Visit note: hygiene-equipment distributor, supplying clinics, schools and offices

They want a self-driving indoor robot that disinfects empty rooms with UVC lamps, to rent out and sell under their own label. They expect to take 300 a year. Cleaning staff will run it at night, standing at a touch screen.

**Light.** 180 W of lamp power, from the 30 W, 254 nm T8 tubes that their clients already stock (G13 caps, 26 mm diameter, 895 mm long). It must light all sides of a room from one spot and run two hours on a charge. A cleaner changes a tube without tools.

**Getting about.** It turns on the spot inside a 650 mm circle, stands no higher than 1,650 mm and weighs no more than 80 kg, for the van's tail lift. It drives at 0.35 m/s or more, climbs short 10 degree ramps, and crosses 10 mm sills at 0.2 m/s. With the power gone it must hold on that ramp, yet staff must be able to free it and push it away.

**Docking.** Their charging stations exist: two horizontal contacts 23 mm apart, centred 96 mm above the floor, 29.2 V and 8 A, with an infrared beacon.

**Rough handling.** People will lean on it and kick it. It takes 80 N at its top edge, or 100 N at 1.2 m height, without damage or tipping over, and 200 N on its lower rear edge without damage. A spilled cup or a wet cloth must not reach the electrics.

**Safety.** Lamps go out when a person comes near, even if the software hangs. One stop button cuts lamps and drive, also without software.

**Money.** They will pay a price that leaves us 4,500 dollars for parts and labour. We are a small sheet-metal maker. We can't pay for moulding tools over about 300 mm, and two fitters do all the assembly.

**Design reasoning**

**What the brief comes down to**

A 1.5 m machine on a small footprint is first a tipping problem. 80 N at 1,474 mm is 118 N·m, and the 100 N push, taken on the tower's cap at 1,231 mm, is 123 N·m. The parts add up to about 71 kg (695 N), above the first estimate of 62 kg, so I size the drives for 695 N. A 10 degree ramp then pulls 695 × sin 10° = 121 N.

**1. Stance: two driven wheels amidships, four casters at the corners**

Driven wheels at the centre let the robot turn almost within its own outline. Put 150 mm further back, they would make the nose sweep a radius of 270 + 150 = 420 mm, an 840 mm circle against the 650 allowed.

Two casters, one ahead and one behind, would be cheaper. The tipping line from a front caster to a drive wheel then passes only 139 mm from the centre: 695 N × 0.139 m = 97 N·m, too little. Four casters on a 247 mm radius, with a short 18 mm trail, put the front contacts 179 mm ahead even when trailed inward, which gives 125 N·m.

The floor plate is 8 mm steel. Each millimetre adds about 1.4 kg at the lowest useful place.

**2. Sprung wheels for ramps and sills**

At the foot of a 10 degree ramp the casters bridge a gap of about 17 mm, so rigid drive wheels would hang in the air. Each wheel gets 18 mm of droop and 10 mm of bump.

- A milled aluminium carrier slides on two hardened 12 mm rods, with two ball bushings 44 mm apart on each rod.
- The tyre's middle is 46 mm outboard of the rods. Half of the 375 N on the drive wheels makes 188 × 0.046 = 8.6 N·m, or about 98 N on each bushing. A sideways skid is worse, at an estimated 375 N against a static rating of about 784 N.
- Two soft springs (25 N each as fitted) follow the whole droop. A cellular polyurethane buffer adds 100 N as fitted and damps the travel.

**3. Drive and brakes inside the wheel**

Battery side to tyre is only 72 mm, too short for a geared motor in line with the axle. A 6.5 inch hub servo motor needs no gearbox, which also serves the cost aim.

- Speed: 280 degrees a second on a 165 mm tyre is 0.40 m/s.
- Ramp: 121 N × 0.0825 m / 2 = 5.0 N·m a wheel, and about 5.6 with rolling drag. The motor is rated 5 and peaks at 12, so ramps must be short.
- Sill: 10 mm asks an estimated 225 N, which is 9.3 N·m a wheel and a friction of 225 / 375 = 0.6.
- Holding and stopping: two 9 N·m power-off brakes give 18 / 0.0825 = 218 N against 121 N. With 6 N·m each, 145 N would still hold, but after a stop down the ramp the robot would roll an estimated 0.5 m. Now it gathers 0.57 m/s in the 0.1 s before the brakes bite, slows at (218 - 121) / 71 = 1.37 m/s², and stands after 0.05 + 0.57² / (2 × 1.37) = 0.17 m, if the tyres grip. Torque grows with the cube of the diameter, so the brakes are 92 mm across, where 6 N·m takes 80. A red lever on each frees its wheel by hand.

**4. Six upright lamps in a ring**

A flat panel of six tubes would light one side at a time. Two rings of three, stacked, would put the upper lamp plate above 2,100 mm. One ring of six on a 236 mm circle lights all round at 1,485 mm overall.

Six folded 1 mm steel ribs stand between the lamps and carry the cap and head. The head push makes 80 N × 1.17 m = 94 N·m at the tower's foot. On six M5 screws at 128 mm radius that is 2 × 94 / (6 × 0.128) = 245 N on the worst one.

The lamps are bare. The base's side flats keep a wall 123 mm away from them. Wire guards must keep a leaning hand off the glass and unhook without tools; the light they cost has to be measured.

**5. A collar that pulls off**

The lamp feet sit behind a 390 mm collar on four pins in rubber grommets. It lifts off by hand over the 290 mm cap through its 296 mm opening, and a tube then twists out.

Water that runs down the tower collects in a gutter round the lamp plate. A silicone seal under the deck keeps it out of the base, and two tubes drain it to the floor.

**6. Steel body, plastic head**

A moulded base over 500 mm wide is beyond our tooling limit. The shell is 1.5 mm steel, creased, rolled and welded, and its weight sits low.

The head is moulded ABS, 256 × 165 mm, inside the limit. It has to be plastic because four presence radars look out through it. Paint shields it from the ultraviolet. A 4 mm steel yoke on the neck carries its four bosses, so the plastic doesn't carry the push alone.

**7. Sight, power and safety circuits**

- The lidar sits in a 54 mm high slot at the front. The slot's back wall runs off at 45 degrees on both sides, which leaves 270 degrees clear.
- 25.6 V × 30 Ah = 768 Wh. At 290 W that lasts 2.6 hours.
- The radars' contacts lie in series in the supply of the lamp contactor's coil and the inverter's enable. A person, a dead sensor or a loose plug puts the lamps out.
- The stop button's contacts carry the supply of all coils, brakes included.
- Copper charging bars stand at 23 mm pitch, 96 mm above the floor. Two steel ribs behind the rear tab take the kick: 200 N × 44 mm on two 14 × 3 mm sections is about 45 MPa, or 90 if it lands on one rib, against a yield of 235.

**Making it, 300 a year**

- Plates, ribs and shell: laser cut, then folded or rolled where needed. No dedicated tools.
- Frame, shell, collar, ribs, cap and neck: welded, then powder coated.
- Guide rods: turned, hardened and ground. Carriers: milled, with both bushing seats bored in one set-up.
- Head shell and back: the only two moulds.
- Gaskets, pads and bump washers: die cut.
- Bought: hub motors with brakes, casters, ball bushings, buffers, lamps, holders, ballasts, battery, inverter, driver, computer, screen, sensors, switches, seals and plugs.

**Cables**

Each motor lead has a slack loop for the suspension travel. Mains, screen and radar leads rise through the tower's core. Battery, signal, motor, mains and lamp plugs each have a face of their own. The charge leads run in tied loops, so that the shell can rise before they are unplugged.

**Order of assembly**

1. Bolt the casters to the welded frame and stand the guide rods in their seats.
2. Lower the drive units onto the rods, tighten the rods' foot screws, then add springs, cups and preload nuts.
3. Fit battery, lidar, inverter, fan and speaker, then the electronics tray.
4. Wire the tower's core while it is open, close it with ribs and reflectors, and screw it to the posts.
5. Lower the shell over the tower, then fit deck, lamps, collar, cap and head.

For service the deck and shell lift off upward. The battery comes out only with the shell off, which I accept to keep the rear flat closed.

**Check against the brief**

- Lamp power: met, 6 × 30 W. All-round light: met by the ring, with lamps 60 degrees apart that each shine out over about 155.
- Two hours: met by calculation, 2.6.
- Lamp change without tools: met as drawn, the collar's 296 mm passing the cap's 290; to be shown again with the guards.
- Turning circle: met, 581 mm with a caster swung fully out.
- Height: met, 1,485 mm. Standing use: met, with the screen's middle at about 1,400 mm.
- Mass: about 71 kg by estimate, under 80. To be weighed.
- Speed: met, 0.40 m/s.
- Ramp: within peak torque but above rated. Motor heating and grip at the ramp's foot are to be tested; the droop has only 1 mm to spare. At the crest the wheels need 17 mm of bump and have 10, so casters lift: more bump travel has to be worked out.
- Sill: to be tested. A wet floor may not give the friction of 0.6, so a grippier tyre or more load on the drive wheels has to be worked out.
- Holding without power: the brakes give 218 N against 121 N, but the tyres need a friction of 121 / 375 = 0.32, and more at the ramp's foot, where the wheels droop. Grip to be tested. Hand pushing: about 15 N estimated on the level, to be tested. On the ramp the freed robot pulls 121 N downhill, and a way for staff to hold it there is still to be found.
- Dock: met on contact pitch, height and charge rating (15 A fuses for 8 A). Finding the beacon is to be tested.
- Damage under 80, 100 and 200 N: to be tested.
- A hand leaning on the tower: **missed**, since it can press on bare glass. The guards' wires and their hooks on the ribs have to be worked out to take that lean. They must fit in the 148 - 131 = 17 mm between the glass and the collar's opening, or the collar no longer lifts off past them.
- Tipping: **missed**. As a rigid body it has 125 N·m forward, but only 695 × 0.171 = 119 N·m rearward after reversing and 695 × 0.173 = 120 N·m sideways, both short of the 123. The sprung wheels also push it up as it leans. I estimate that a sustained push overturns it at about 70 N on the head, or 62 N sideways. More ballast alone would break the 80 kg limit. Locks must hold the carriers except on ramps and sills, over a 12 mm floor plate: (695 + 4 × 1.4 × 9.81) × 0.171 = 128 N·m, at 77 kg, which leaves about 3 kg for the locks, lamp guards and added radars. Ramp, sill and grip must then be worked out again, and the push tried on the weighed robot, since 128 against 123 is thin.
- Person near: **missed** close to the tower. The circuit needs no software, but the radars use speed data from the controller board to tell people from walls. They must open their contacts when that data stops, which isn't shown. Detection is to be tested. A 1 m child closer than about 0.5 m to the tower's axis may go unseen. Radars low on the base must cover that gap, with their contacts in the same series; their number and windows have to be worked out.
- Stop button: met, by wiring alone. Down a 10 degree ramp the robot still rolls an estimated 0.17 m, if the tyres grip. They start at 218 / 375 = 0.58, but the stop tilts the robot onto its front casters. With the centre of gravity an estimated 0.35 m up, that is 218 × 0.35 = 76 N·m, short of the 684 × 0.179 = 122 that would tip it as a rigid body. It leaves the drive wheels 684 - 76 / 0.179 = 259 N, so the grip needed rises to 218 / 259 = 0.84. At a grip of 0.6 they keep 122 / (0.179 + 0.6 × 0.35) = 314 N and brake with 188 N, and it rolls about 0.22 m. Grip and stop are to be tested on the ramp.
- Spills: not shown. The 1.5 mm gap round the lidar in the slot's floor lies above its plugs and needs a seal. The lower lamp holders open upward under bare tubes and need splash collars. Then to be tested.
- Cost: not costed. Parts and the two fitters' hours, at 300 a year, must be priced against the 4,500 dollars before release. Sheet steel without body moulds, direct drive and bought casters serve it.

**A robot that can still fall on someone**

The model that follows has none of the changes asked for above against tipping, the unseen child, a hand on the glass and spills. All four hold up its release.

design.py (build123d, millimetres) builds the pieces and their assembly, and ends with product, the parts list, where each made piece names the folder of its shop programs. Its other words: bodies: what moves as one, the first standing still; joins: how the copies of a body hold; joints: a tree, each at 0 in the pose drawn; holds_by: the pair that keeps a setting, or hand, or load; stops: copies that meet at the end of a range; rolls: how it runs on the floor; springs: their two ends; cables: drawn only; order: each copy with the way it comes from, and how far; show: about six seconds of the product at work; along: threaded on before the wire is fixed; bends: pressed aside as the other moves; yearly: how many are made in a year; spec: the ratings, loads, sizes and flows of such a product; drives: what moves each axis. Part 1 of 3:

FILE: design.py
"""UVC disinfection robot: a two-wheel differential base under a tower of six 30 W lamps. It drives toward +y."""
import math

from build123d import *


UP, DOWN, AHEAD, BACK, RIGHT, LEFT = (0, 0, 1), (0, 0, -1), (0, 1, 0), (0, -1, 0), (1, 0, 0), (-1, 0, 0)
STAND = (Align.CENTER, Align.CENTER, Align.MIN)
HANG = (Align.CENTER, Align.CENTER, Align.MAX)
SIDES = (1, -1)
CLEAR = {3: 3.4, 4: 4.5, 5: 5.5, 6: 6.6}
PITCH = {3: 0.5, 4: 0.7, 5: 0.8, 6: 1, 10: 1.5, 12: 1}
CLINCH = {4: (5.4, 7.9, 2), 5: (6.4, 8.7, 2), 6: (8.7, 11, 4)}  # shank, body, height
STANDOFF_D, STANDOFF_H = {3: 4.2, 5: 7.1}, 12


def polar(r, angle):
    return r * math.cos(math.radians(angle)), r * math.sin(math.radians(angle))


def spot(at, *point):
    return (at * Pos(*point)).position


def corners(x, y, at=(0, 0)):
    return [(at[0] + i * x, at[1] + j * y) for j in SIDES for i in SIDES]


# Shell
BASE_R, SIDE_X, REAR_Y = 270, 250, 260
SKIN, WELD_GAP = 1.5, 0.1
REAR_CREASE, SIDE_CREASE, CREASE_R = 17.5, 24, 2
SHELL_Z, DECK_Z, DECK_T = 78, 308, 2
DECK_TOP = DECK_Z + DECK_T
FLAT_END = math.sqrt((BASE_R - SKIN) ** 2 - (SIDE_X - SKIN) ** 2)
BAND_HALF = math.degrees(math.acos(FLAT_END / (BASE_R - SKIN)))
SLOT_Z, SLOT_H, SLOT_END = 184, 54, -10
SLOT_TOP = SLOT_Z + SLOT_H
WALL_Y, WALL_X = 199, 38  # the slot's back wall runs off at 45 degrees, for a 270 degree view
WALL_RUN = SIDE_X - SKIN - 0.6 - WALL_X
WALL_LINE = [(-WALL_X - WALL_RUN, WALL_Y - WALL_RUN), (-WALL_X, WALL_Y), (WALL_X, WALL_Y), (WALL_X + WALL_RUN, WALL_Y - WALL_RUN)]
TAB_W, TAB_Z, TAB_CHAMFER = 118, 42, 13
TAB_RIB, TAB_RIB_T, TAB_RIB_X, TAB_RIB_Z, TAB_BAR_L = (14, 86), 3, 41, 46, 144  # two ribs take a kick on the tab, and a bar on them leads it to the creases
NOTCH_W, NOTCH_D = 62, 3
JACK_Z = 241
WINDOW_Z, WINDOW, WINDOW_PLATE, WINDOW_T = 175, (80, 40), (106, 68), 3
WINDOW_HOLES = corners(47, 28)
CAMERA_D = 18
CONTACT_Z, BLOCK, BLOCK_D, BLOCK_R = 96, (84, 42), 10, 4
BOSS, BOSS_D, BOSS_R, BLOCK_HOLE_X = (50, 35), 9, 3, 34
BAR_L, BAR_W, BAR_PITCH, BAR_PROUD, BAR_MITRE, BAR_HOLE_X = 78, 10, 23, 2.5, 15, 19
GROOVE_W, GROOVE_D, BAR_THREAD, BAR_DRILL = 4, 3, 6.5, 8
SLEEVE_D, SLEEVE_L, SLEEVE_HOLE, LOCK_WASHER_T = 7, 13, 7.2, 0.9  # the eyelet is clamped to its bar through a brass sleeve, with no plastic in the stack
EYE_Z, EYE, EYE_D, EYE_HOLES = 61, (46, 16), 14, [(i * 28, -13) for i in SIDES]
LIGHT_Z, LIGHT_H, LIGHT_ANGLE, LIGHT_HALF, LIGHT_PLAY, DIFFUSER_T = 271, 18, 38, 20, 0.8, 4
RING_T, RING_R = 2, 212
DECK_HOLES = corners(234, 80) + corners(82, 231)
DECK_OPENING = 308
STOP_AT, POWER_AT, BUTTON_D, STOP_HOLE, POWER_HOLE, STOP_TRAVEL = (106, -212), (-106, -212), 19, 36, 30, 4
ANTENNA_AT, SPARE_AT, SMA_HOLE, WHIP_L, WHIP_ANGLE = (68, 217), (-68, 217), 6.5, 98, -43
COLLAR_D, COLLAR_OPENING, COLLAR_Z, COLLAR_H = 390, 296, 312, 79
COLLAR_LUG, COLLAR_LUG_T, COLLAR_LUG_HOLE, COLLAR_PIN_R, COLLAR_LUG_ANGLES = (28, 24), 3, 10, 177, (0, 90, 180, 270)
COLLAR_PINS, COLLAR_PIN = [polar(COLLAR_PIN_R, a) for a in COLLAR_LUG_ANGLES], (6, 16, 6.5)  # diameter, length, hole: the collar pulls off them by hand

# Frame
FLOOR_T, FLOOR_GAP = 8, 2.5  # a thick floor plate steadies the tall tower
FLOOR_TOP = SHELL_Z + FLOOR_T
POST, POST_WALL, POST_R, POSTS = 25, 3, 4.5, corners(127, 78)
LUG_T = 6
TRAY_Z, TRAY_T, PLATE_T, SUPPORT_Z, SUPPORT_D = 222, 4, 3, 298, 326
WELL_SEAL = (8, 8.5)  # the deck squeezes it by 1.5, so a spill in the lamp well stays out of the base
DRAINS = [polar(148.5, a) for a in (48, 132)]  # in the gutter round the lamp plate, 9 below the holders' contacts: together they pass 1.4 litres a minute
DRAIN_THREAD, DRAIN_BORE, DRAIN_FITTING = 12, 8, (19, 24, 17)  # push-in fitting M12 x 1: spanner size, length, and the tube's depth in it
DRAIN_TUBE, DRAIN_WAY = (12, 9, 222), 14  # outside, bore and length: it ends under the floor plate
TRAY_TOP = TRAY_Z + TRAY_T
POST_L = SUPPORT_Z - LUG_T - FLOOR_TOP
TRAY_LUGS = corners(POSTS[0][0] - POST, POSTS[0][1])
SHELL_LUGS = corners(SIDE_X - SKIN - POST / 2, 75) + [(i * 59, SKIN + POST / 2 - REAR_Y) for i in SIDES]  # the rear two take the docking push
TRAY_HALF = [(0, -197), (145, -197), (208, -148), (208, 21), (89, 140), (0, 140)]
MOTOR_HOLES, MOTOR_HOLE_D = [(i * 92, -34) for i in SIDES], 22  # the motor's plug passes

# Drive units
WHEEL_D, TYRE_W, RIM_D, WHEEL_X = 165, 46, 132, 175
AXLE_Z = WHEEL_D / 2
AXLE_D, AXLE_FLAT = 16, 6.5  # the motor's axle is 16 h9 with a flat at each end
BRAKE_D, BRAKE_Z, BRAKE_T, BRAKE_PLATE, BRAKE_DISC, BRAKE_HUB = 92, TYRE_W / 2 + 1, 18, 2, (82, 3), 24  # spring-applied, 9 N m, on the axle's outer end
LEVER_L, LEVER_W, LEVER_T, LEVER_REST, LEVER_THROW = 54, 12, 3, 68, 45  # its release lever is reached under the side flat, and swings down to free the wheel
BRAKE_WAY = (51, 118)  # the floor plate's opening for both, outward from the tyre's middle
BUMP, DROOP = 10, 18  # the casters bridge the foot of a 10 degree ramp by 17
ROD_D, ROD_PLAY, ROD_X, ROD_Y, ROD_THREAD = 12, 0.03, 129, 45, 22
RODS = corners(ROD_X, ROD_Y)
ROD_L = TRAY_Z - FLOOR_TOP
ROD_SEAT, SPIGOT_PLAY, SPIGOT_L = 8, 0.02, 3.5  # each rod stands with a spigot in a reamed seat of the floor plate
ROD_TAP, ROD_RELIEF, ROD_FLATS = (12, 15), (7.8, 3), (8, 5)  # thread and drilled depths; the relief's diameter and width; spanner size and length
BUMP_T = 5
BUFFER_D, BUFFER_H, BUFFER_SQUEEZE = 30, 48, 7  # a cellular buffer is the stiff stage of the springing, and damps it: 100 N as fitted, 180 N at full bump, free after 7 of droop
CARRIER_T, CARRIER_W, BOSS_W, GUIDE_L = 30, 120, 50, 63
BUSH_D, BUSH_L, BUSH_PLAY, BUSH_FLOOR, ROD_WAY = 21, 30, 0.02, 3, 14  # two linear ball bushings LM12UU on each rod, bonded in one seat; the upper one pilots the spring
SPACER_D, SPACER_WALL, SPACER_L = 20, 2, 14  # it holds them apart, so that they take the wheel's moments as a couple
BUSH_PITCH = BUSH_L + SPACER_L
CARRIER_FOOT = 0.5 - AXLE_FLAT  # the carrier's heights count from the axle; the clamp stays 0.5 off its foot
GUIDE_Z = FLOOR_TOP + BUMP_T + DROOP - AXLE_Z
BUSH_Z = AXLE_Z + GUIDE_Z + BUSH_FLOOR
CARRIER_TOP = TRAY_Z + BUFFER_SQUEEZE - BUFFER_H - AXLE_Z
CARRIER_TAP, CLAMP_HOLES, CLAMP_T = (16, 20), corners(7, 16), 8
SPRING_D, SPRING_WIRE, SPRING_COILS, SPRING_FREE, SPRING_L = 25, 1.5, 7, 74, 30  # the soft stage: 25 N each as fitted, 15 N at full droop, 31 N at full bump
SPRING_Z = AXLE_Z + GUIDE_Z + GUIDE_L
CUP_D, CUP_T, CUP_SPIGOT, CUP_BORE = 28, 3, (21.5, GUIDE_L + SPRING_L - BUSH_FLOOR - BUSH_PITCH - BUSH_L - BUMP), 12.2  # its spigot guides the spring, and stops the upper bushing at full bump
CASTER_R, CASTER_ANGLES, CASTER_HOLES = 247, (53, 127, 230, 310), corners(10, 24)  # the front pair stands 3 degrees further ahead, against tipping
CASTER_D, CASTER_TYRE, CASTER_TRAIL, CASTER_PLATE = 50, 17, 18, (38, 60)  # a short trail keeps the wheels near the rim when they swing inward
CASTERS = [polar(CASTER_R, a) for a in CASTER_ANGLES]
CASTER_BOLTS = [(x + polar(u, a)[0] + polar(v, a + 90)[0], y + polar(u, a)[1] + polar(v, a + 90)[1])
                for (x, y), a in zip(CASTERS, CASTER_ANGLES) for u, v in CASTER_HOLES]

# Battery, lidar, fan and speaker
BATTERY, BATTERY_Y, PAN_H, PAN_T = (160, 255, 125), -17.5, 20, 3
BATTERY_REAR = BATTERY_Y - BATTERY[1] / 2
PAD_T, PAD_GAP = 5, 3.5  # the straps squeeze the foam by 30%
KEEPER, KEEPER_T, KEEPER_X, KEEPER_SCREW, KEEPER_SLOT = (20, 30, 22), 3, 62, 19, 8  # two slotted angles, set against the battery
KEEPER_LINE = [(-KEEPER[1], KEEPER_T / 2), (-KEEPER_T / 2, KEEPER_T / 2), (-KEEPER_T / 2, KEEPER[2])]
STRAP_W, STRAP_T, STRAP_Y, STRAP_HOLE_X, STRAP_END = 24, 3, (-115, 42), 100, 108
BATTERY_TOP = FLOOR_TOP + PAN_T + BATTERY[2]
STRAP_X, STRAP_H = BATTERY[0] / 2 + PAN_T + 3, BATTERY_TOP + PAD_GAP + STRAP_T / 2 - FLOOR_TOP
STRAP_LINE = [(-STRAP_END, STRAP_T / 2), (-STRAP_X, STRAP_T / 2), (-STRAP_X, STRAP_H), (STRAP_X, STRAP_H), (STRAP_X, STRAP_T / 2), (STRAP_END, STRAP_T / 2)]
LIDAR_Y, LIDAR_W, LIDAR_H, OPTICS_D, OPTICS_H = 238, 54, 42, 44, 46
LIDAR_Z, LIDAR_HOLES = SLOT_Z - LIDAR_H, corners(18, 12, (0, -4))
SHELF_T, SHELF_W, SHELF_Y, SHELF_HOLE_X = 2, 40, 232, 47
SHELF_H = LIDAR_Z - FLOOR_TOP - SHELF_T / 2
SHELF_LINE = [(-55, SHELF_T / 2), (-33, SHELF_T / 2), (-33, SHELF_H), (33, SHELF_H), (33, SHELF_T / 2), (55, SHELF_T / 2)]
FAN_AT, FAN_W, FAN_H, FAN_HOLES = (0, -190), 80, 25, corners(35.75, 35.75)  # 80 mm fan
INLET_SLOT, INLET_PITCH = 10, 18
GUARD_T, GUARD_SLOT, GUARD_PITCH = 1, 2.5, 4  # its guard's slots are narrower than the thinnest lead near it
TIE_AXIS, TIE_BORE, TIE_BASE = 22, 7, 16  # stand-off tie mounts lead the shell's cables round the fan
TIE_X, CHARGE_TIE_Z, SIGNAL_TIE_Z, FRAME_TIE, LOOP_END = 63, 118, (152, 228), (-100, -180), (-172, -190)
SPEAKER_AT, SPEAKER_HOLES = (-135, -128), [(0, j * 30) for j in SIDES]

# Tower: its pieces are drawn with the first lamp on +x, and the whole is turned by TOWER_TURN
TOWER_TURN, LAMPS = 15, 6
CAP_D, CAP_H, LID_T = 290, 76, 3
CAP_SCREW_R, CAP_SCREW_ANGLES = 128, (59, 121, 239, 301)  # beside the head, where a straight driver reaches them
LAMP_ANGLES = [k * 360 / LAMPS for k in range(LAMPS)]
HALF_BAY = 180 / LAMPS
LAMP_R, LAMP_D, LAMP_L, PIN_PITCH, PIN_D, PIN_L = 118, 26, 894.6, 12.7, 2.4, 7  # T8 tube with G13 caps
HOLDER_D, HOLDER_EAR, EAR_T, LEAD_Z = 34, 22, 3, 8
TOWER_Z, TOWER_L = SUPPORT_Z + 2 * PLATE_T, 922
LID_Z = TOWER_Z + TOWER_L + STANDOFF_H
CAP_TOP = LID_Z + LID_T
HOLDER_H = 13  # the lamp has 1.4 of end play
LAMP_PLATE_D, CORE_HOLE, BOLT_R = 284, 50, 128
CORE_RIM = 15  # the grommet in the lower plate stands higher than the deck, so a spill runs off outward
CAP_SCREWS = [polar(CAP_SCREW_R, a) for a in CAP_SCREW_ANGLES]
RIB_SCREWS = [polar(BOLT_R, a + HALF_BAY) for a in LAMP_ANGLES]
HOLDER_SCREWS = [(polar(LAMP_R, a)[0] + polar(v, a + 90)[0], polar(LAMP_R, a)[1] + polar(v, a + 90)[1]) for a in LAMP_ANGLES for v in (HOLDER_EAR, -HOLDER_EAR)]
RIB_R, RIB_FACE, RIB_FLARE, RIB_T = 142, 28, 7, 1
BAY_R, REFLECTOR_W, REFLECTOR_T = 94, 60, 1
REFLECTOR_GAP = HOLDER_H + 2  # a reflector goes in between its holders, and the lamp's leads pass its ends
RIB_EDGE, FIXING_X, FIXING_Z, FIXING_PILOT = 16, 23, (30, TOWER_L / 2, TOWER_L - 30), 2.2
RIB_END_D, RIB_END_T = 25, 5
SPINE_Y, SPINE_W, SPINE_T, SPINE_HOLES = 31, 100, 2, [(i * 30, 46) for i in SIDES]
SPINE_LINE = [(56, SPINE_T / 2), (SPINE_Y, SPINE_T / 2), (SPINE_Y, TOWER_L - SPINE_T / 2), (56, TOWER_L - SPINE_T / 2)]
BALLAST, BALLAST_X, BALLAST_HOLE, JUNCTION_Z = (42, 250, 28), 26, 133, 200

# Neck and head: the head's x runs across the screen, y up it and z out of it
NECK, NECK_WALL, NECK_Y, NECK_L = (90, 40), 2, 5, 81
NECK_HOLES, NECK_BORE, NECK_PLATE_T, NECK_PLATE_GAP = corners(26, 7), 18, 5, 0.2
HEAD, HEAD_R, HEAD_D, BACK_D, HEAD_EDGE, HEAD_TILT = (256, 165), 32, 44, 7, 3, 20
HEAD_WALL, HEAD_RIB, ROOT_R, LIP_H = 3, 1.8, 1, 2.5
DRAFT = 1  # on the sides of the head
MITRE = HEAD_TILT + DRAFT  # the head's drafted bottom wall lies on the neck's mitre
CHIN_Y, CHIN_NOTCH = 16, (74, 29)  # the neck top's middle lies CHIN_Y ahead of the head's seam, and covers the notch
CHIN = Pos(0, -HEAD[1] / 2, -HEAD_D) * Rot(-90 - DRAFT, 0, 0) * Pos(0, -CHIN_Y, 0)
NECK_TOP = Pos(0, NECK_Y, CAP_TOP + NECK_L) * Rot(-MITRE, 0, 0) * Pos(0, NECK_PLATE_T / 2 * math.tan(math.radians(MITRE)), 0)
HEAD_AT = NECK_TOP * CHIN.inverse()
HEAD_SCREWS, INSERT_DEPTH, PILLAR_FLOOR, INSERT_D, INSERT_L = corners(107, 62), 24, 2.5, 5, 8
YOKE_T, YOKE_LEG, YOKE_TAB, YOKE_PLAY = 4, (13, 35), (16, 32, 3), 0.4  # a steel yoke on the neck carries the head by its four bosses
YOKE_FOOT = spot(CHIN, 0, CHIN_Y - HEAD_D + INSERT_DEPTH, 0).Y
YOKE_OUTLINE = [(YOKE_LEG[1], -71), (114, -69), (114, -55), (82, -50), (114, 56), (114, 69), (100, 69), (92, 46)]
YOKE_WINDOW = [(90, 38), (59, -42), (YOKE_LEG[0], -52)]
GLASS, GLASS_T = (183, 110), 2
GASKET_T, GASKET_GAP = 1.5, 1  # the screen's clamps squeeze the foam by a third
MODULE, MODULE_D, SCREEN_HOLES, SCREEN_CLAMP = (166, 100), 14, corners(70, 35), (14, 126)
RADAR, RADAR_DIP = (20, 36, 6), 20  # all four look down by about this angle; the rear and side ones lie on sloped ribs
REAR_RADAR, SIDE_RADAR, RADAR_STOP = (108, -22, -16), (26, 25, 8), 3  # the side ones' middle counts from the seam, the head's middle and the wall

# Bought units: the middle of the underside, the case, and the holes of its flange
POWER_PLUG, SIGNAL_PLUG, MOTOR_PLUG, MAINS_PLUG, LAMP_PLUG = (16, 9), (10, 6), (12, 12), (17, 7), (9, 4)
SHROUDS = {MAINS_PLUG: (5, [(-6, -1), (0, 1), (6, -1)]), LAMP_PLUG: (4, [(-2.5, 0), (2.5, 0)])}  # at mains voltage each contact has a shroud of its own
PLUG_IN, PLUG_OUT, PLUG_GRIP, FLANGE_T = 6, 8, 0.04, 2
UNITS = {
    "Inverter": ((0, 160, FLOOR_TOP), (160, 88, 55), corners(86, 30)),
    "Motor driver": ((0, 80, TRAY_TOP), (140, 97, 31), corners(76, 30)),
    "Computer": ((-56, -143, TRAY_TOP), (120, 100, 38), corners(66, 35)),
    "Fuse block": ((178, -82, TRAY_TOP), (46, 100, 30), [(0, j * 56) for j in SIDES]),
    "Converter": ((-178, -82, TRAY_TOP), (50, 74, 30), [(0, j * 43) for j in SIDES]),
    "Drive contactor": ((172, 2, TRAY_TOP), (46, 30, 32), [(i * 29, 0) for i in SIDES]),
    "Lamp contactor": ((-172, 2, TRAY_TOP), (46, 30, 32), [(i * 29, 0) for i in SIDES]),
}
JUNCTION, JUNCTION_HOLES = (64, 30, 20), [(i * 38, 0) for i in SIDES]
FRAME_EARTH, TOWER_EARTH, EYELET_T, EYELET_L, BARREL_D = (76, 129), (24, 145), 0.8, 14, 4.5
MAINS_CLIP_Z, MAST_CLIP_Z, CLIP_AXIS, CLIP_SCREW_X, MAST_PITCH = 100, 790, 11, 14, 8
BOARD, BOARD_T, BOARD_R, BOARD_AT, BOARD_HOLES = (120, 84), 1.6, 3, (82, -143), corners(55, 37)
BOARD_Z = TRAY_Z + STANDOFF_H
HEADER_ROWS = {35: ("driver bus", "computer", "light left", "radar", "light right", "lamp coil", "inverter", "drive coil"),
               -35: ("battery", "fan", "brake left", "brake right", "power button", "dock eye", "stop", "supply")}
HEADERS = {name: ((k - (len(row) - 1) / 2) * 98 / len(row), y) for y, row in HEADER_ROWS.items() for k, name in enumerate(row)}


def socket(plug, at, way, across=RIGHT):
    return plug, Plane(at, across, way).location


def contactor_sockets(h=UNITS["Drive contactor"][1][2]):
    return {name: socket(plug, (x, 0, h), UP, AHEAD) for name, plug, x in (("in", POWER_PLUG, 14), ("coil", SIGNAL_PLUG, 0), ("out", POWER_PLUG, -14))}


SOCKETS = {
    "Battery": {name: socket(plug, (x, -BATTERY[1] / 2, z), BACK) for name, plug, x, z in (
        ("out", POWER_PLUG, 58, 95), ("data", SIGNAL_PLUG, 30, 95), ("dock", POWER_PLUG, -58, 55), ("jack", POWER_PLUG, -50, 95))},
    "Inverter": {name: socket(plug, (x, y, UNITS["Inverter"][1][2]), UP) for name, plug, x, y in (
        ("in", POWER_PLUG, -40, 4), ("enable", SIGNAL_PLUG, -62, -4), ("out", MAINS_PLUG, 40, 4))},
    "Motor driver": {name: socket(plug, (x, -UNITS["Motor driver"][1][1] / 2, 16), BACK) for name, plug, x in (
        ("right", MOTOR_PLUG, 58), ("right encoder", SIGNAL_PLUG, 34), ("in", POWER_PLUG, 8), ("bus", SIGNAL_PLUG, -12), ("left encoder", SIGNAL_PLUG, -34), ("left", MOTOR_PLUG, -58))},
    "Computer": {name: socket(SIGNAL_PLUG, (-45 + 15 * k, UNITS["Computer"][1][1] / 2, 16), AHEAD) for k, name in enumerate(
        ("in", "speaker", "lidar", "antenna", "screen", "camera", "controller"))},
    "Fuse block": {name: socket(POWER_PLUG, (-8, -40 + 20 * k, UNITS["Fuse block"][1][2]), UP) for k, name in enumerate(
        ("in", "controller", "converter", "lamps", "drive"))},
    "Converter": {name: socket(SIGNAL_PLUG, (0, -24 + 24 * k, UNITS["Converter"][1][2]), UP) for k, name in enumerate(("computer", "lidar", "in"))},
    "Drive contactor": contactor_sockets(),
    "Lamp contactor": contactor_sockets(),
    "Lidar": {name: socket(SIGNAL_PLUG, (x, -LIDAR_W / 2, 14), BACK) for name, x in (("in", -14), ("data", 4))},
    "Junction": {"in": socket(MAINS_PLUG, (0, -JUNCTION[1] / 2, 11), BACK),
                 **{name: socket(MAINS_PLUG, (x, JUNCTION[1] / 2, 11), AHEAD) for name, x in (("left", -20), ("right", 0), ("front", 20))}},
    **dict.fromkeys(("Ballast 1", "Ballast 2", "Ballast 3"), {
        "in": socket(MAINS_PLUG, (0, -BALLAST[1] / 2, 16), BACK),
        **{(i, j): socket(LAMP_PLUG, (i * 15, j * BALLAST[1] / 2, 16), (0, j, 0), UP) for i in SIDES for j in SIDES}}),
    "Screen": {"in": socket(SIGNAL_PLUG, (-4, -30, -24), BACK)},
}


def creases(inset=0.0):
    """Where the rear right arc's tangents meet the rear flat and the side flat."""
    r, x, y = BASE_R - inset, SIDE_X - inset, REAR_Y - inset
    rear, side = math.radians(REAR_CREASE), math.radians(SIDE_CREASE)
    return ((r - y * math.cos(rear)) / math.sin(rear), -y), (x, -(r - x * math.cos(side)) / math.sin(side))


def plan(inset=0.0):
    """The base from above: a circle with two side flats and a rear flat."""
    r, x, folds = BASE_R - inset, SIDE_X - inset, creases(inset)
    a, b, front = polar(r, REAR_CREASE - 90), polar(r, -SIDE_CREASE), (x, math.sqrt(r * r - x * x))
    flip = lambda p: (-p[0], p[1])
    with BuildSketch() as s:
        with BuildLine():
            Polyline(flip(a), flip(folds[0]), folds[0], a)
            for turn in (lambda p: p, flip):
                ThreePointArc(turn(a), turn(polar(r, -45)), turn(b))
                Polyline(turn(b), turn(folds[1]), turn(front))
            ThreePointArc(front, (0, r), flip(front))
        make_face()
        fillet([v for v in s.vertices() if any(math.dist((abs(v.X), v.Y), c) < 0.01 for c in folds)], CREASE_R + SKIN - inset)
    return s.sketch


def folded(line, t):
    """Section of a strip folded along its middle line, with an inside radius of one thickness."""
    with BuildSketch() as s:
        with BuildLine():
            FilletPolyline(*line, radius=1.5 * t)
        trace(line_width=t)
    return s.sketch.clean()


def curved_bar(r0, r1, half, h):
    """A round-ended bar wrapped about z, centred on +x."""
    with BuildPart() as p:
        with BuildSketch(Plane.XZ.rotated((0, 0, -half))):
            with Locations(((r0 + r1) / 2, 0)):
                Rectangle(r1 - r0, h)
        revolve(axis=Axis.Z, revolution_arc=2 * half)
        for j in SIDES:
            with BuildSketch(Plane.YZ.rotated((0, 0, j * half)).offset(r0 - 2)):
                SlotOverall(h + 2, h)
            extrude(amount=r1 - r0 + 4)
        with BuildSketch(Plane.XY.offset(-h)):
            Circle(r1 + 10)
            Circle(r1, mode=Mode.SUBTRACT)
            Circle(r0)
        extrude(amount=2 * h, mode=Mode.SUBTRACT)
    return p.part


def holes(points, d):
    with BuildSketch() as s:
        with Locations(*points):
            Circle(d / 2)
    return s.sketch


def shifted(points, at):
    return [(at[0] + x, at[1] + y) for x, y in points]


def unit_screws(*names):
    return [p for name in names for p in shifted(UNITS[name][2], UNITS[name][0])]


def turned(profile):
    """A solid of revolution about z from (radius, height) points."""
    with BuildPart() as p:
        with BuildSketch(Plane.XZ):
            with BuildLine():
                Polyline(*profile, close=True)
            make_face()
        revolve(axis=Axis.Z)
    return p.part


def ring(outer, inner, z0, z1):
    return turned([(inner / 2, z0), (outer / 2, z0), (outer / 2, z1), (inner / 2, z1)])


# ---------------------------------------------------------------- frame

STRAP_SCREWS, SHELF_SCREWS = [(i * STRAP_HOLE_X, y) for y in STRAP_Y for i in SIDES], [(i * SHELF_HOLE_X, SHELF_Y) for i in SIDES]
KEEPER_SCREWS = [(i * KEEPER_X, BATTERY_REAR - KEEPER_SCREW) for i in SIDES]
FLOOR_UNIT_SCREWS = shifted(SPEAKER_HOLES, SPEAKER_AT) + unit_screws("Inverter")
FLOOR_TAPS = {4: shifted(FAN_HOLES, FAN_AT) + FLOOR_UNIT_SCREWS + STRAP_SCREWS + SHELF_SCREWS + KEEPER_SCREWS}
TRAY_UNITS = [name for name in UNITS if name != "Inverter"]
TRAY_UNIT_SCREWS = unit_screws(*TRAY_UNITS)
TRAY_TAPS = {4: TRAY_UNIT_SCREWS + [FRAME_EARTH]}


def make_floor_plate():
    with BuildPart() as p:
        with BuildSketch():
            add(plan(FLOOR_GAP))
            with Locations(*[(i * WHEEL_X, 0) for i in SIDES]):  # wheels
                RectangleRounded(TYRE_W + 12, WHEEL_D + 11, 8, mode=Mode.SUBTRACT)
            with Locations(*[(i * (WHEEL_X + BRAKE_WAY[0] / 2), 0) for i in SIDES]):  # brakes and their levers
                RectangleRounded(*BRAKE_WAY, 5, mode=Mode.SUBTRACT)
            with Locations(*[(i * ROD_X, 0) for i in SIDES]):  # carriers and their cables
                RectangleRounded(86, BOSS_W + 6, 5, mode=Mode.SUBTRACT)
            with Locations((0, -REAR_Y)):  # contacts and dock receiver
                RectangleRounded(90, 46, 5, mode=Mode.SUBTRACT)
            for k in (-1.5, -0.5, 0.5, 1.5):  # air inlet
                with Locations((FAN_AT[0], FAN_AT[1] + INLET_PITCH * k)):
                    SlotOverall(2 * round(math.sqrt(37 ** 2 - (INLET_PITCH * k) ** 2)), INLET_SLOT, mode=Mode.SUBTRACT)
            add(holes(shifted([(0, 0)] + [polar(16, 60 * k) for k in range(6)], SPEAKER_AT), 8), mode=Mode.SUBTRACT)
            add(holes(CASTER_BOLTS + SHELL_LUGS, CLEAR[6]), mode=Mode.SUBTRACT)
            add(holes(DRAINS, DRAIN_WAY), mode=Mode.SUBTRACT)
            add(holes(RODS, ROD_SEAT), mode=Mode.SUBTRACT)  # H7
            add(holes(FLOOR_TAPS[4], 4), mode=Mode.SUBTRACT)  # M4
        extrude(amount=FLOOR_T)
    return p.part


def make_post():
    with BuildPart() as p:
        with BuildSketch():
            RectangleRounded(POST, POST, POST_R)
            RectangleRounded(POST - 2 * POST_WALL, POST - 2 * POST_WALL, POST_R - POST_WALL, mode=Mode.SUBTRACT)
        extrude(amount=POST_L)
    return p.part


def make_weld_lug():
    with BuildPart() as p:
        with BuildSketch():
            Rectangle(POST, POST)
            Circle(3, mode=Mode.SUBTRACT)  # M6
        extrude(amount=LUG_T)
    return p.part


PAN = (BATTERY[0] + 1, BATTERY[1] + 1)
PAN_CORNER = 8
PAN_WALLS = [[(w / 2 + PAN_T / 2, PAN_T / 2), (w / 2 + PAN_T / 2, PAN_H)] for w in PAN]
PAN_LINES = [[(-x, z) for x, z in PAN_WALLS[0][::-1]] + PAN_WALLS[0], [(PAN_CORNER - PAN[1] / 2, PAN_T / 2)] + PAN_WALLS[1]]  # open to the rear


def make_battery_tray():
    with BuildPart() as p:
        for plane, line, width in zip((Plane.XZ, Plane.YZ), PAN_LINES, PAN[::-1]):
            extrude(plane * folded(line, PAN_T), amount=width / 2 - PAN_CORNER, both=True)
    return p.part


def make_battery_keeper():
    with BuildPart() as p:
        extrude(Plane.YZ * folded(KEEPER_LINE, KEEPER_T), amount=KEEPER[0] / 2, both=True)
        with BuildSketch():
            with Locations((0, -KEEPER_SCREW)):
                SlotOverall(KEEPER_SLOT, CLEAR[4], rotation=90)
        extrude(amount=KEEPER_T, mode=Mode.SUBTRACT)
    return p.part


def make_battery_strap():
    with BuildPart() as p:
        extrude(Plane.XZ * folded(STRAP_LINE, STRAP_T), amount=STRAP_W / 2, both=True)
        extrude(holes([(i * STRAP_HOLE_X, 0) for i in SIDES], CLEAR[4]), amount=STRAP_T, mode=Mode.SUBTRACT)
    return p.part


def make_battery_pad():
    with BuildPart() as p:
        with BuildSketch():
            RectangleRounded(BATTERY[0] - 20, STRAP_W - 2, 2)
        extrude(amount=PAD_T)
    return p.part


def make_lidar_shelf():
    with BuildPart() as p:
        extrude(Plane.XZ * folded(SHELF_LINE, SHELF_T), amount=SHELF_W / 2, both=True)
        extrude(holes([(i * SHELF_HOLE_X, 0) for i in SIDES], CLEAR[4]), amount=SHELF_T, mode=Mode.SUBTRACT)
        extrude(holes(shifted(LIDAR_HOLES, (0, LIDAR_Y - SHELF_Y)), CLEAR[3]), amount=SHELF_H + SHELF_T, mode=Mode.SUBTRACT)
    return p.part


def make_electronics_tray():
    with BuildPart() as p:
        with BuildSketch() as s:
            Polygon(*TRAY_HALF[1:-1], *[(-x, y) for x, y in TRAY_HALF[-2:0:-1]], align=None)
            fillet(s.vertices(), 8)
            with Locations(*POSTS):
                RectangleRounded(POST + 3, POST + 3, 1.5, mode=Mode.SUBTRACT)
            with Locations((0, UNITS["Motor driver"][0][1])):  # air to the driver's underside
                RectangleRounded(100, 60, 10, mode=Mode.SUBTRACT)
            add(holes(TRAY_LUGS, CLEAR[6]), mode=Mode.SUBTRACT)
            add(holes(RODS, CLEAR[5]), mode=Mode.SUBTRACT)  # the rods' tops are clamped where the carriers hold them
            add(holes(MOTOR_HOLES, MOTOR_HOLE_D), mode=Mode.SUBTRACT)
            add(holes(DRAINS, DRAIN_WAY), mode=Mode.SUBTRACT)
            add(holes(shifted(BOARD_HOLES, BOARD_AT), STANDOFF_D[3]), mode=Mode.SUBTRACT)
            add(holes(TRAY_TAPS[4], 4), mode=Mode.SUBTRACT)
        extrude(amount=TRAY_T)
    return p.part


def make_support_plate():
    with BuildPart() as p:
        with BuildSketch():
            Circle(SUPPORT_D / 2)
            Circle(75, mode=Mode.SUBTRACT)
            add(holes(POSTS, CLEAR[6]), mode=Mode.SUBTRACT)
            add(holes(RIB_SCREWS, CLEAR[5]).rotate(Axis.Z, TOWER_TURN), mode=Mode.SUBTRACT)
            add(holes(HOLDER_SCREWS, 5).rotate(Axis.Z, TOWER_TURN), mode=Mode.SUBTRACT)  # room for the holder screws' tips
            add(holes(DRAINS, DRAIN_THREAD), mode=Mode.SUBTRACT)  # M12 x 1
        extrude(amount=PLATE_T)
    return p.part


def make_well_seal():
    with BuildPart() as p:  # its hollow is left out
        add(ring(SUPPORT_D, SUPPORT_D - 2 * WELL_SEAL[0], 0, WELL_SEAL[1]))
        fillet(p.edges().group_by(Axis.Z)[-1], 3)
    return p.part


def make_drain_fitting():
    flats, length, depth = DRAIN_FITTING
    with BuildPart() as p:  # it seals under the plate, and its thread ends flush with the gutter's floor
        with BuildSketch():
            RegularPolygon(flats / 2, 6, major_radius=False)
        extrude(amount=depth - length)
        Cylinder(flats / 2 - 0.5, length, align=HANG)
        Cylinder(DRAIN_THREAD / 2, PLATE_T, align=STAND)
        Cylinder(DRAIN_BORE / 2, 2 * length, mode=Mode.SUBTRACT)
        with Locations(Pos(0, 0, -length) * Rot(180, 0, 0)):  # its collet and O-ring are drawn as a tight bore
            CounterSinkHole((DRAIN_TUBE[0] - PLUG_GRIP) / 2, DRAIN_TUBE[0] / 2 + 1, depth, 90)
    return p.part


def make_drain_tube():
    with BuildPart() as p:
        add(ring(*DRAIN_TUBE[:2], -DRAIN_TUBE[2], 0))
    return p.part


def make_controller_board():
    with BuildPart() as p:
        with BuildSketch():
            RectangleRounded(*BOARD, BOARD_R)
            add(holes(BOARD_HOLES, 3.2), mode=Mode.SUBTRACT)
        extrude(amount=BOARD_T)
    return p.part


# ---------------------------------------------------------------- suspension

def make_guide_rod():
    r, spigot, shoulder = (ROD_D - ROD_PLAY) / 2, (ROD_SEAT - SPIGOT_PLAY) / 2, ROD_L - ROD_THREAD
    (thread, drilled), (relief, width), (flats, flat_l) = ROD_TAP, ROD_RELIEF, ROD_FLATS
    with BuildPart() as p:  # M10 on the top
        add(turned([(0, -SPIGOT_L), (spigot - 0.5, -SPIGOT_L), (spigot, 0.5 - SPIGOT_L), (spigot, 0), (r, 0), (r, shoulder - 0.8), (r - 0.8, shoulder), (relief / 2, shoulder),
                    (relief / 2, shoulder + width), (5, shoulder + width), (5, ROD_L - 1), (4, ROD_L), (0, ROD_L)]))
        with Locations(Pos(0, 0, ROD_L), Pos(0, 0, -SPIGOT_L) * Rot(180, 0, 0)):  # M5 in both ends
            add(turned([(0, 0), (2.5, 0), (2.5, -thread), (2.1, -thread), (2.1, -drilled), (0, -drilled - 1.3)]), mode=Mode.SUBTRACT)
        with BuildSketch(Plane.XY.offset(ROD_L)):
            Rectangle(ROD_D, ROD_D)
            Rectangle(flats, ROD_D, mode=Mode.SUBTRACT)
        extrude(amount=-flat_l, mode=Mode.SUBTRACT)
    return p.part


def make_ball_bush():
    with BuildPart() as p:
        add(ring(BUSH_D - BUSH_PLAY, ROD_D, 0, BUSH_L))
        chamfer(p.edges().filter_by(GeomType.CIRCLE), 0.6)
    return p.part


def make_bush_spacer():
    with BuildPart() as p:
        add(ring(SPACER_D, SPACER_D - 2 * SPACER_WALL, 0, SPACER_L))
    return p.part


def make_carrier():
    thread, drilled = CARRIER_TAP
    with BuildPart() as p:
        with BuildSketch(Plane.YZ):
            with Locations((0, GUIDE_Z)):
                Rectangle(CARRIER_W, GUIDE_L, align=STAND[1:])
            with Locations((0, CARRIER_FOOT)):
                Rectangle(BOSS_W, CARRIER_TOP - CARRIER_FOOT, align=STAND[1:])
            Circle(AXLE_D / 2, mode=Mode.SUBTRACT)
            Rectangle(AXLE_D, AXLE_D, align=HANG[1:], mode=Mode.SUBTRACT)
        extrude(amount=CARRIER_T / 2, both=True)
        with Locations(*[(0, j * ROD_Y, GUIDE_Z + GUIDE_L) for j in SIDES]):
            CounterSinkHole(BUSH_D / 2, BUSH_D / 2 + 0.5, GUIDE_L - BUSH_FLOOR, 90)
            Hole(ROD_WAY / 2, GUIDE_L)
        with Locations(Pos(0, 0, CARRIER_TOP), *[Pos(x, y, CARRIER_FOOT) * Rot(180, 0, 0) for x, y in CLAMP_HOLES]):  # M6
            Cylinder(3, thread, align=HANG, mode=Mode.SUBTRACT)
            Cylinder(2.5, drilled, align=HANG, mode=Mode.SUBTRACT)
    return p.part


def make_axle_clamp():
    with BuildPart() as p:
        with BuildSketch():
            RectangleRounded(CARRIER_T + 2, BOSS_W + 2, 3)
            add(holes(CLAMP_HOLES, CLEAR[6]), mode=Mode.SUBTRACT)
        extrude(amount=CLAMP_T)
    return p.part


def make_spring():
    with BuildPart() as p:  # the room that the coil takes
        add(ring(SPRING_D, SPRING_D - 2 * SPRING_WIRE, 0, SPRING_L))
    return p.part


def make_spring_cup():
    r, (spigot, length) = CUP_BORE / 2, CUP_SPIGOT
    with BuildPart() as p:
        add(turned([(r, -length), (spigot / 2 - 1, -length), (spigot / 2, 1 - length), (spigot / 2, 0), (CUP_D / 2, 0), (CUP_D / 2, CUP_T), (r, CUP_T)]))
    return p.part


def make_bump_washer():
    with BuildPart() as p:
        add(ring(2 * ROD_D, ROD_D + 0.5, 0, BUMP_T))
    return p.part


def make_buffer():
    with BuildPart() as p:  # drawn squeezed, and 0.5 into the tray that it presses on
        Cylinder(BUFFER_D / 2, BUFFER_H - BUFFER_SQUEEZE + 0.5, align=STAND)
        fillet(p.edges().sort_by(Axis.Z)[-1], 3)
        Cylinder(3, 12, align=HANG)
    return p.part


# ---------------------------------------------------------------- hub motor: z runs outward along the axle from the tyre's middle

AXLE_END = ROD_X - CARRIER_T / 2 - WHEEL_X
COVER_SCREWS = [polar(62, 60 * k) for k in range(6)]
HUB_BEARINGS = (-21, 10)
DISC_Z, LEVER_Z = BRAKE_Z + BRAKE_PLATE, BRAKE_Z + BRAKE_T
MAGNET_Z = DISC_Z + BRAKE_DISC[1]


def axle_section():
    with BuildSketch() as s:
        Circle(AXLE_D / 2)
        with Locations((AXLE_FLAT, 0)):
            Rectangle(AXLE_D, AXLE_D, align=(Align.MIN, Align.CENTER), mode=Mode.SUBTRACT)
    return s.sketch


def make_hub_axle():
    with BuildPart() as p:
        add(turned([(4, AXLE_END), (AXLE_D / 2 - 0.5, AXLE_END), (AXLE_D / 2, AXLE_END + 0.5), (AXLE_D / 2, AXLE_END + CARRIER_T), (8.5, AXLE_END + CARRIER_T),
                    (8.5, -11), (10.5, -11), (10.5, 10), (8.5, 10), (8.5, MAGNET_Z), (0, MAGNET_Z), (0, -4), (4, -4)]))
        extrude(Plane.XY.offset(MAGNET_Z) * axle_section(), amount=LEVER_Z + LEVER_T - MAGNET_Z)  # a second flat takes the brake's torque
        with BuildSketch(Plane.XY.offset(LEVER_Z + LEVER_T)):  # its nut
            RegularPolygon(11, 6, major_radius=False)
        extrude(amount=3)
        with Locations((AXLE_FLAT, 0, AXLE_END)):
            Box(5, AXLE_D, CARRIER_T + 2, align=(Align.MIN, Align.CENTER, Align.MIN), mode=Mode.SUBTRACT)
    return p.part


def make_hub_stator():
    with BuildPart() as p:
        with BuildSketch():
            Circle(52.5)
            with PolarLocations(44, 27):
                Rectangle(13, 5, mode=Mode.SUBTRACT)
            with PolarLocations(51, 27):
                Rectangle(4, 2, mode=Mode.SUBTRACT)
            Circle(32, mode=Mode.SUBTRACT)
        extrude(amount=12, both=True)
        add(turned([(10.5, -8), (16, -8), (16, -2), (32, -2), (32, 2), (16, 2), (16, 8), (10.5, 8)]))
    return p.part


def make_hub_winding():
    with BuildPart() as p:
        with PolarLocations(44, 27, 180 / 27):
            Box(12, 7, 4, align=STAND)
        add(ring(79, 72, 0, 3))
    return p.part


def make_hub_sensor_board():
    with BuildPart() as p:
        add(ring(60, 32, -8, -6.4))
    return p.part


def make_hub_encoder_disc():
    with BuildPart() as p:
        add(ring(58, 42, -12, -11))
    return p.part


def make_hub_magnet_ring():
    with BuildPart() as p:
        with BuildSketch():
            Circle(58)
            Circle(53, mode=Mode.SUBTRACT)
            with PolarLocations(53, 30):
                Rectangle(5, 1.5, mode=Mode.SUBTRACT)
        extrude(amount=13, both=True)
    return p.part


def make_hub_rim():
    with BuildPart() as p:
        add(turned([(58, -19), (RIM_D / 2, -19), (RIM_D / 2, 21), (24, 21), (22, 23), (0, 23), (0, 21), (15, 21), (15, 20), (17.5, 20), (17.5, 10), (21, 10), (21, 18), (58, 18)]))
        with BuildSketch(Plane.XY.offset(TYRE_W / 2)):  # a hexagon drives the brake's disc
            RegularPolygon(BRAKE_HUB / 2, 6, major_radius=False)
        extrude(amount=MAGNET_Z - 0.3 - TYRE_W / 2)
        Cylinder(9, MAGNET_Z, align=STAND, mode=Mode.SUBTRACT)
    return p.part


def make_hub_brake():
    with BuildPart() as p:  # plate, armature, springs, coil and lever switch are drawn as one
        with Locations((0, 0, BRAKE_Z)):
            Cylinder(BRAKE_D / 2, BRAKE_T, align=STAND)
        chamfer(p.edges().sort_by(Axis.Z)[-1], 2)
        add(ring(BRAKE_HUB + 8, 0, BRAKE_Z, DISC_Z), mode=Mode.SUBTRACT)
        add(ring(BRAKE_DISC[0] + 2, 0, DISC_Z, MAGNET_Z), mode=Mode.SUBTRACT)
        extrude(axle_section(), amount=LEVER_Z, mode=Mode.SUBTRACT)
    return p.part


def make_hub_brake_disc():
    with BuildPart() as p:  # lifted: 0.1 of air on either face
        with BuildSketch(Plane.XY.offset(DISC_Z + 0.1)):
            Circle(BRAKE_DISC[0] / 2)
            RegularPolygon(BRAKE_HUB / 2, 6, major_radius=False, mode=Mode.SUBTRACT)
        extrude(amount=BRAKE_DISC[1] - 0.2)
    return p.part


def make_release_lever():
    with BuildPart() as p:  # ramps under its ring draw the armature off the disc
        with BuildSketch():
            Circle(20)
            with Locations((LEVER_L / 2, 0)):
                SlotCenterToCenter(LEVER_L, LEVER_W)
            Circle(AXLE_D / 2 + 0.05, mode=Mode.SUBTRACT)
        extrude(amount=LEVER_T - 0.1)
        with Locations((LEVER_L, 0)):
            Cylinder(LEVER_W / 2, 8, align=HANG)
    return p.part


def make_hub_cover():
    with BuildPart() as p:
        add(turned([(9, -23), (RIM_D / 2, -23), (RIM_D / 2, -19), (58, -19), (58, -17), (55, -17), (55, -19), (21, -19), (21, -11), (17.5, -11), (17.5, -21), (15, -21), (15, -22), (9, -22)]))
        with Locations(*[(x, y, -23) for x, y in COVER_SCREWS]):  # its six screws' heads
            Cylinder(3.5, 2, align=HANG)
    return p.part


def make_hub_bearing_inner():
    with BuildPart() as p:
        add(ring(22.8, 17, 0, 10))
    return p.part


def make_hub_bearing_outer():
    with BuildPart() as p:
        add(ring(35, 22.9, 0, 10))
    return p.part


def make_tyre():
    with BuildPart() as p:
        add(ring(WHEEL_D, RIM_D, -TYRE_W / 2, TYRE_W / 2))
        fillet(p.edges().filter_by(GeomType.CIRCLE).sort_by(SortBy.RADIUS)[-2:], 11)
    return p.part


# ---------------------------------------------------------------- caster: z from the floor, the wheels trail toward -y

FORK_TOP, FORK_X, FORK_T = 66, 20.5, 2.5

def make_caster_plate():
    with BuildPart() as p:
        with BuildSketch(Plane.XY.offset(SHELL_Z)):
            RectangleRounded(*CASTER_PLATE, 6)
        extrude(amount=-3)
        with Locations(*[(x, y, SHELL_Z) for x, y in CASTER_HOLES]):  # pressed-in M6 nuts
            Cylinder(5, 7, align=HANG)
            Cylinder(3, 7, align=HANG, mode=Mode.SUBTRACT)
        add(turned([(0, SHELL_Z - 3), (18, SHELL_Z - 3), (18, 70), (5, 70), (5, FORK_TOP - FORK_T - 0.1), (9, FORK_TOP - FORK_T - 0.1), (8, 61), (0, 61)]))
    return p.part


def make_caster_fork():
    axle = (-CASTER_TRAIL, CASTER_D / 2)
    with BuildPart() as p:
        with BuildSketch(Plane.YZ) as s:
            Polygon((axle[0] - 8, axle[1] - 7), (axle[0] + 7, axle[1] - 7), (14, FORK_TOP - 8), (14, FORK_TOP), (axle[0] + 4, FORK_TOP), (axle[0] - 8, FORK_TOP - 5), align=None)
            fillet(s.vertices().group_by(Axis.Y)[0], 6)
        extrude(amount=FORK_X + FORK_T, both=True)
        with BuildSketch(Plane.YZ):
            Polygon((-50, 0), (20, 0), (20, FORK_TOP - FORK_T), (axle[0] + 4, FORK_TOP - FORK_T), (-50, FORK_TOP - FORK_T - 11.5), align=None)
        extrude(amount=FORK_X, both=True, mode=Mode.SUBTRACT)
        add(turned([(0, FORK_TOP - FORK_T), (22, FORK_TOP - FORK_T), (22, FORK_TOP + 2), (20, 70), (0, 70)]))  # ball race
        Cylinder(5.05, SHELL_Z, align=STAND, mode=Mode.SUBTRACT)
        with BuildSketch(Plane.YZ):
            with Locations(axle):
                Circle(4)
        extrude(amount=FORK_X + FORK_T + 5, both=True)
        for i in SIDES:
            with BuildSketch(Plane.YZ.offset(i * (FORK_X + FORK_T))):
                with Locations(axle):
                    RegularPolygon(6.5, 6)
            extrude(amount=i * 4)
    return p.part


def make_caster_hub():
    w = FORK_X - 0.3
    with BuildPart() as p:
        half = [(4.05, w), (8, w), (8, w - 5), (15, w - 5), (15, w - 1), (17, w - 1), (17, 13), (19, 13), (19, 8), (17, 8), (17, 2), (8, 2)]
        add(turned(half + [(r, -z) for r, z in half[::-1]]))
    return p.part


def make_caster_tyre():
    with BuildPart() as p:
        add(ring(CASTER_D, 34, -CASTER_TYRE / 2, CASTER_TYRE / 2))
        fillet(p.edges().filter_by(GeomType.CIRCLE).sort_by(SortBy.RADIUS)[-2:], 5)
        Cylinder(19, 5, mode=Mode.SUBTRACT)
    return p.part


# ---------------------------------------------------------------- shell, deck and collar

def rear_openings():
    """What is cut out of the rear flat, with heights from the floor."""
    with BuildSketch() as s:
        for z, size in ((WINDOW_Z, WINDOW), (CONTACT_Z, (BOSS[0] + 1, BOSS[1] + 1)), (EYE_Z, EYE)):
            with Locations((0, z)):
                RectangleRounded(*size, 1)
        add(holes(shifted(WINDOW_HOLES, (0, WINDOW_Z)) + shifted(EYE_HOLES, (0, EYE_Z)), CLEAR[3]))
        add(holes([(i * BLOCK_HOLE_X, CONTACT_Z) for i in SIDES], CLEAR[3]))
        add(holes([(0, JACK_Z)], 12.2))
    return s.sketch


def rear_tab():
    with BuildSketch() as s:
        with Locations((0, TAB_Z)):
            Rectangle(TAB_W, SHELL_Z - TAB_Z, align=STAND[1:])
        chamfer(s.vertices().group_by(Axis.Y)[0], TAB_CHAMFER)
    return s.sketch


def make_shell_wrap():
    with BuildPart() as p:
        with BuildSketch(Plane.XY.offset(SHELL_Z)):
            add(plan())
            with Locations((0, 0)):
                Rectangle(2 * SIDE_X, FLAT_END, align=STAND[1:])
            add(plan(SKIN), mode=Mode.SUBTRACT)
            with Locations((0, FLAT_END)):
                Rectangle(3 * BASE_R, BASE_R, align=STAND[1:], mode=Mode.SUBTRACT)
        extrude(amount=DECK_Z - SHELL_Z)
        with Locations((0, SLOT_END, SLOT_Z)):
            Box(3 * BASE_R, BASE_R, SLOT_H, align=(Align.CENTER, Align.MIN, Align.MIN), mode=Mode.SUBTRACT)
        rear = Plane.XZ.offset(REAR_Y)
        extrude(rear * rear_tab(), amount=SKIN, dir=AHEAD)
        extrude(rear * rear_openings(), amount=SKIN, dir=AHEAD, mode=Mode.SUBTRACT)
    return p.part


def make_tab_rib():
    depth, height = TAB_RIB
    with BuildPart() as p:
        with BuildSketch():
            Polygon((0, 0), (4, 0), (depth, 20), (depth, height), (0, height), align=None)
        extrude(amount=TAB_RIB_T)
    return p.part


def make_tab_bar():
    with BuildPart() as p:
        with BuildSketch():
            Rectangle(TAB_BAR_L, TAB_RIB[0], align=STAND[1:])
        extrude(amount=TAB_RIB_T)
    return p.part


def front_band(h):
    with BuildPart() as p:
        with BuildSketch(Plane.XZ.rotated((0, 0, 90 - BAND_HALF))):
            with Locations((BASE_R, 0)):
                Rectangle(SKIN, h, align=(Align.MAX, Align.MIN))
        revolve(axis=Axis.Z, revolution_arc=2 * BAND_HALF)
    return p.part


def make_lower_band():
    with BuildPart() as p:
        add(front_band(SLOT_Z - SHELL_Z))
        with Locations((0, BASE_R, 0)):
            Box(NOTCH_W, 20, NOTCH_D, align=STAND, mode=Mode.SUBTRACT)
    return p.part


def make_upper_band():
    with BuildPart() as p:
        add(front_band(DECK_Z - SLOT_TOP))
        with Locations(*[Pos(0, 0, LIGHT_Z - SLOT_TOP) * Rot(0, 0, 90 + i * LIGHT_ANGLE) for i in SIDES]):
            add(curved_bar(BASE_R - 4, BASE_R + 2, LIGHT_HALF, LIGHT_H + LIGHT_PLAY), mode=Mode.SUBTRACT)
    return p.part


def slot_sheet():
    """What the lidar slot takes from the plan, with a land behind its wall."""
    with BuildSketch() as s:
        add(plan(SKIN + WELD_GAP))
        Polygon((-WALL_X - BASE_R, WALL_Y - 2 - BASE_R), (WALL_X + BASE_R, WALL_Y - 2 - BASE_R), (WALL_X, WALL_Y - 2), (-WALL_X, WALL_Y - 2), align=None, mode=Mode.SUBTRACT)
        with Locations((0, 2 * SLOT_END)):
            Rectangle(3 * BASE_R, 2 * BASE_R, align=HANG[1:], mode=Mode.SUBTRACT)
    return s.sketch


def make_slot_floor():
    with BuildPart() as p:
        with BuildSketch():
            add(slot_sheet())
            with Locations((0, LIDAR_Y - LIDAR_W / 2 - 1.5)):
                RectangleRounded(LIDAR_W + 3, 2 * LIDAR_W, 1, align=STAND[1:], mode=Mode.SUBTRACT)
        extrude(amount=SKIN)
    return p.part


def make_slot_ceiling():
    with BuildPart() as p:
        extrude(slot_sheet(), amount=SKIN, dir=UP)
    return p.part


def make_slot_wall():
    with BuildPart() as p:
        extrude(folded(WALL_LINE, SKIN), amount=SLOT_H, dir=UP)
    return p.part


def make_shell_ring():
    with BuildPart() as p:
        with BuildSketch():
            add(plan(SKIN + WELD_GAP))
            Circle(RING_R, mode=Mode.SUBTRACT)
            add(holes(DECK_HOLES, CLINCH[6][0]), mode=Mode.SUBTRACT)
            add(holes([STOP_AT, POWER_AT], BUTTON_D + 0.2), mode=Mode.SUBTRACT)
            add(holes([ANTENNA_AT, SPARE_AT], 14), mode=Mode.SUBTRACT)
        extrude(amount=RING_T)
    return p.part


def make_deck():
    with BuildPart() as p:
        with BuildSketch():
            add(plan())
            Circle(DECK_OPENING / 2, mode=Mode.SUBTRACT)
            for y in (-REAR_Y, BASE_R - 1):
                with Locations((0, y)):
                    Rectangle(NOTCH_W, 2 * NOTCH_D, mode=Mode.SUBTRACT)
            add(holes(DECK_HOLES, CLEAR[6]), mode=Mode.SUBTRACT)
            add(holes(COLLAR_PINS, COLLAR_PIN[2]), mode=Mode.SUBTRACT)
            add(holes([STOP_AT], STOP_HOLE), mode=Mode.SUBTRACT)
            add(holes([POWER_AT], POWER_HOLE), mode=Mode.SUBTRACT)
            add(holes([ANTENNA_AT, SPARE_AT], SMA_HOLE), mode=Mode.SUBTRACT)
        extrude(amount=DECK_T)
    return p.part


def make_collar_band():
    with BuildPart() as p:
        add(ring(COLLAR_D, COLLAR_D - 2 * SKIN, 0, COLLAR_H))
    return p.part


def make_collar_top():
    with BuildPart() as p:
        add(ring(COLLAR_D, COLLAR_OPENING, 0, DECK_T))
    return p.part


def make_collar_lug():
    with BuildPart() as p:  # its outer edge follows the band
        with BuildSketch():
            with Locations((COLLAR_D / 2, 0)):
                Rectangle(COLLAR_LUG[0] + SKIN, COLLAR_LUG[1], align=(Align.MAX, Align.CENTER))
            Circle(COLLAR_D / 2 - SKIN, mode=Mode.INTERSECT)
            add(holes([(COLLAR_PIN_R, 0)], COLLAR_LUG_HOLE), mode=Mode.SUBTRACT)
        extrude(amount=COLLAR_LUG_T)
    return p.part


def make_collar_pin():
    d, length, hole = COLLAR_PIN
    with BuildPart() as p:
        add(turned([(0, 0), (hole / 2, 0), (hole / 2, DECK_T), (d / 2, DECK_T), (d / 2, length - 3), (d / 2 - 1, length), (0, length)]))
    return p.part


def make_diffuser():
    with BuildPart() as p:
        add(curved_bar(BASE_R - SKIN, BASE_R - SKIN + DIFFUSER_T, LIGHT_HALF, LIGHT_H))
    return p.part


def make_light_strip():
    with BuildPart() as p:
        add(curved_bar(BASE_R - SKIN - 3, BASE_R - SKIN, LIGHT_HALF + 1, LIGHT_H + 12))
    return p.part


# The rear fittings are drawn with z pointing out of the shell.

def make_rear_window():
    with BuildPart() as p:
        with BuildSketch():
            RectangleRounded(*WINDOW_PLATE, 4)
            add(holes(WINDOW_HOLES, CLEAR[3]), mode=Mode.SUBTRACT)
        extrude(amount=WINDOW_T)
    return p.part


def make_dock_camera():
    with BuildPart() as p:
        with BuildSketch():
            RectangleRounded(*WINDOW_PLATE, 4)
        extrude(amount=-CAMERA_D)
        extrude(holes(WINDOW_HOLES, 3), amount=8, dir=DOWN, mode=Mode.SUBTRACT)
        extrude(holes([(i * 22, 0) for i in SIDES], 14), amount=2, dir=DOWN, mode=Mode.SUBTRACT)
    return p.part


def make_dock_receiver():
    with BuildPart() as p:
        with BuildSketch():
            with Locations((0, -4)):
                RectangleRounded(EYE[0] + 20, EYE[1] + 10, 3)
        extrude(amount=-EYE_D)
        with BuildSketch():
            RectangleRounded(EYE[0] - 0.6, EYE[1] - 0.6, 1)
        extrude(amount=SKIN)
        extrude(holes(EYE_HOLES, 3), amount=8, dir=DOWN, mode=Mode.SUBTRACT)
        with Locations((0, 0, SKIN - 3)):  # its lens, in a recess
            Cylinder(4, 3, align=STAND, mode=Mode.SUBTRACT)
            Sphere(2.5)
    return p.part


BAR_Z, BAR_SLOT = BLOCK_D + BAR_PROUD - BAR_W, BAR_W + 0.2
BAR_TAPS = ((-BAR_HOLE_X, 3), (0, 4), (BAR_HOLE_X, 3))  # two M3 hold the bar, and the M4 is its terminal
BAR_SCREWS, TERMINALS = corners(BAR_HOLE_X, BAR_PITCH / 2), [(0, j * BAR_PITCH / 2) for j in SIDES]


def make_contact_block():
    with BuildPart() as p:
        with BuildSketch():
            RectangleRounded(*BLOCK, BLOCK_R)
        extrude(amount=BLOCK_D)
        with BuildSketch():
            RectangleRounded(*BOSS, BOSS_R)
        extrude(amount=-BOSS_D)
        with Locations(*[(0, j * BAR_PITCH / 2, BAR_Z) for j in SIDES]):
            Box(BLOCK[0], BAR_SLOT, BLOCK_D, align=STAND, mode=Mode.SUBTRACT)
        with Locations((0, 0, BLOCK_D)):
            Box(BLOCK[0], GROOVE_W, GROOVE_D, align=HANG, mode=Mode.SUBTRACT)
        extrude(holes(BAR_SCREWS, CLEAR[3]), amount=BLOCK_D, both=True, mode=Mode.SUBTRACT)
        extrude(holes(TERMINALS, SLEEVE_HOLE), amount=BLOCK_D, both=True, mode=Mode.SUBTRACT)
        extrude(holes([(i * BLOCK_HOLE_X, 0) for i in SIDES], 3), amount=BLOCK_D, dir=UP, mode=Mode.SUBTRACT)  # M3
    return p.part


def make_contact_bar():
    lean = BAR_W / 2 * math.tan(math.radians(BAR_MITRE))
    with BuildPart() as p:
        with BuildSketch(Plane.XZ):
            Polygon((-BAR_L / 2 - lean, 0), (BAR_L / 2 + lean, 0), (BAR_L / 2 - lean, BAR_W), (-BAR_L / 2 + lean, BAR_W), align=None)
        extrude(amount=BAR_W / 2, both=True)
        for x, d in BAR_TAPS:
            with Locations((x, 0)):
                Cylinder(d / 2, BAR_THREAD, align=STAND, mode=Mode.SUBTRACT)
                Cylinder((d - PITCH[d]) / 2, BAR_DRILL, align=STAND, mode=Mode.SUBTRACT)
    return p.part
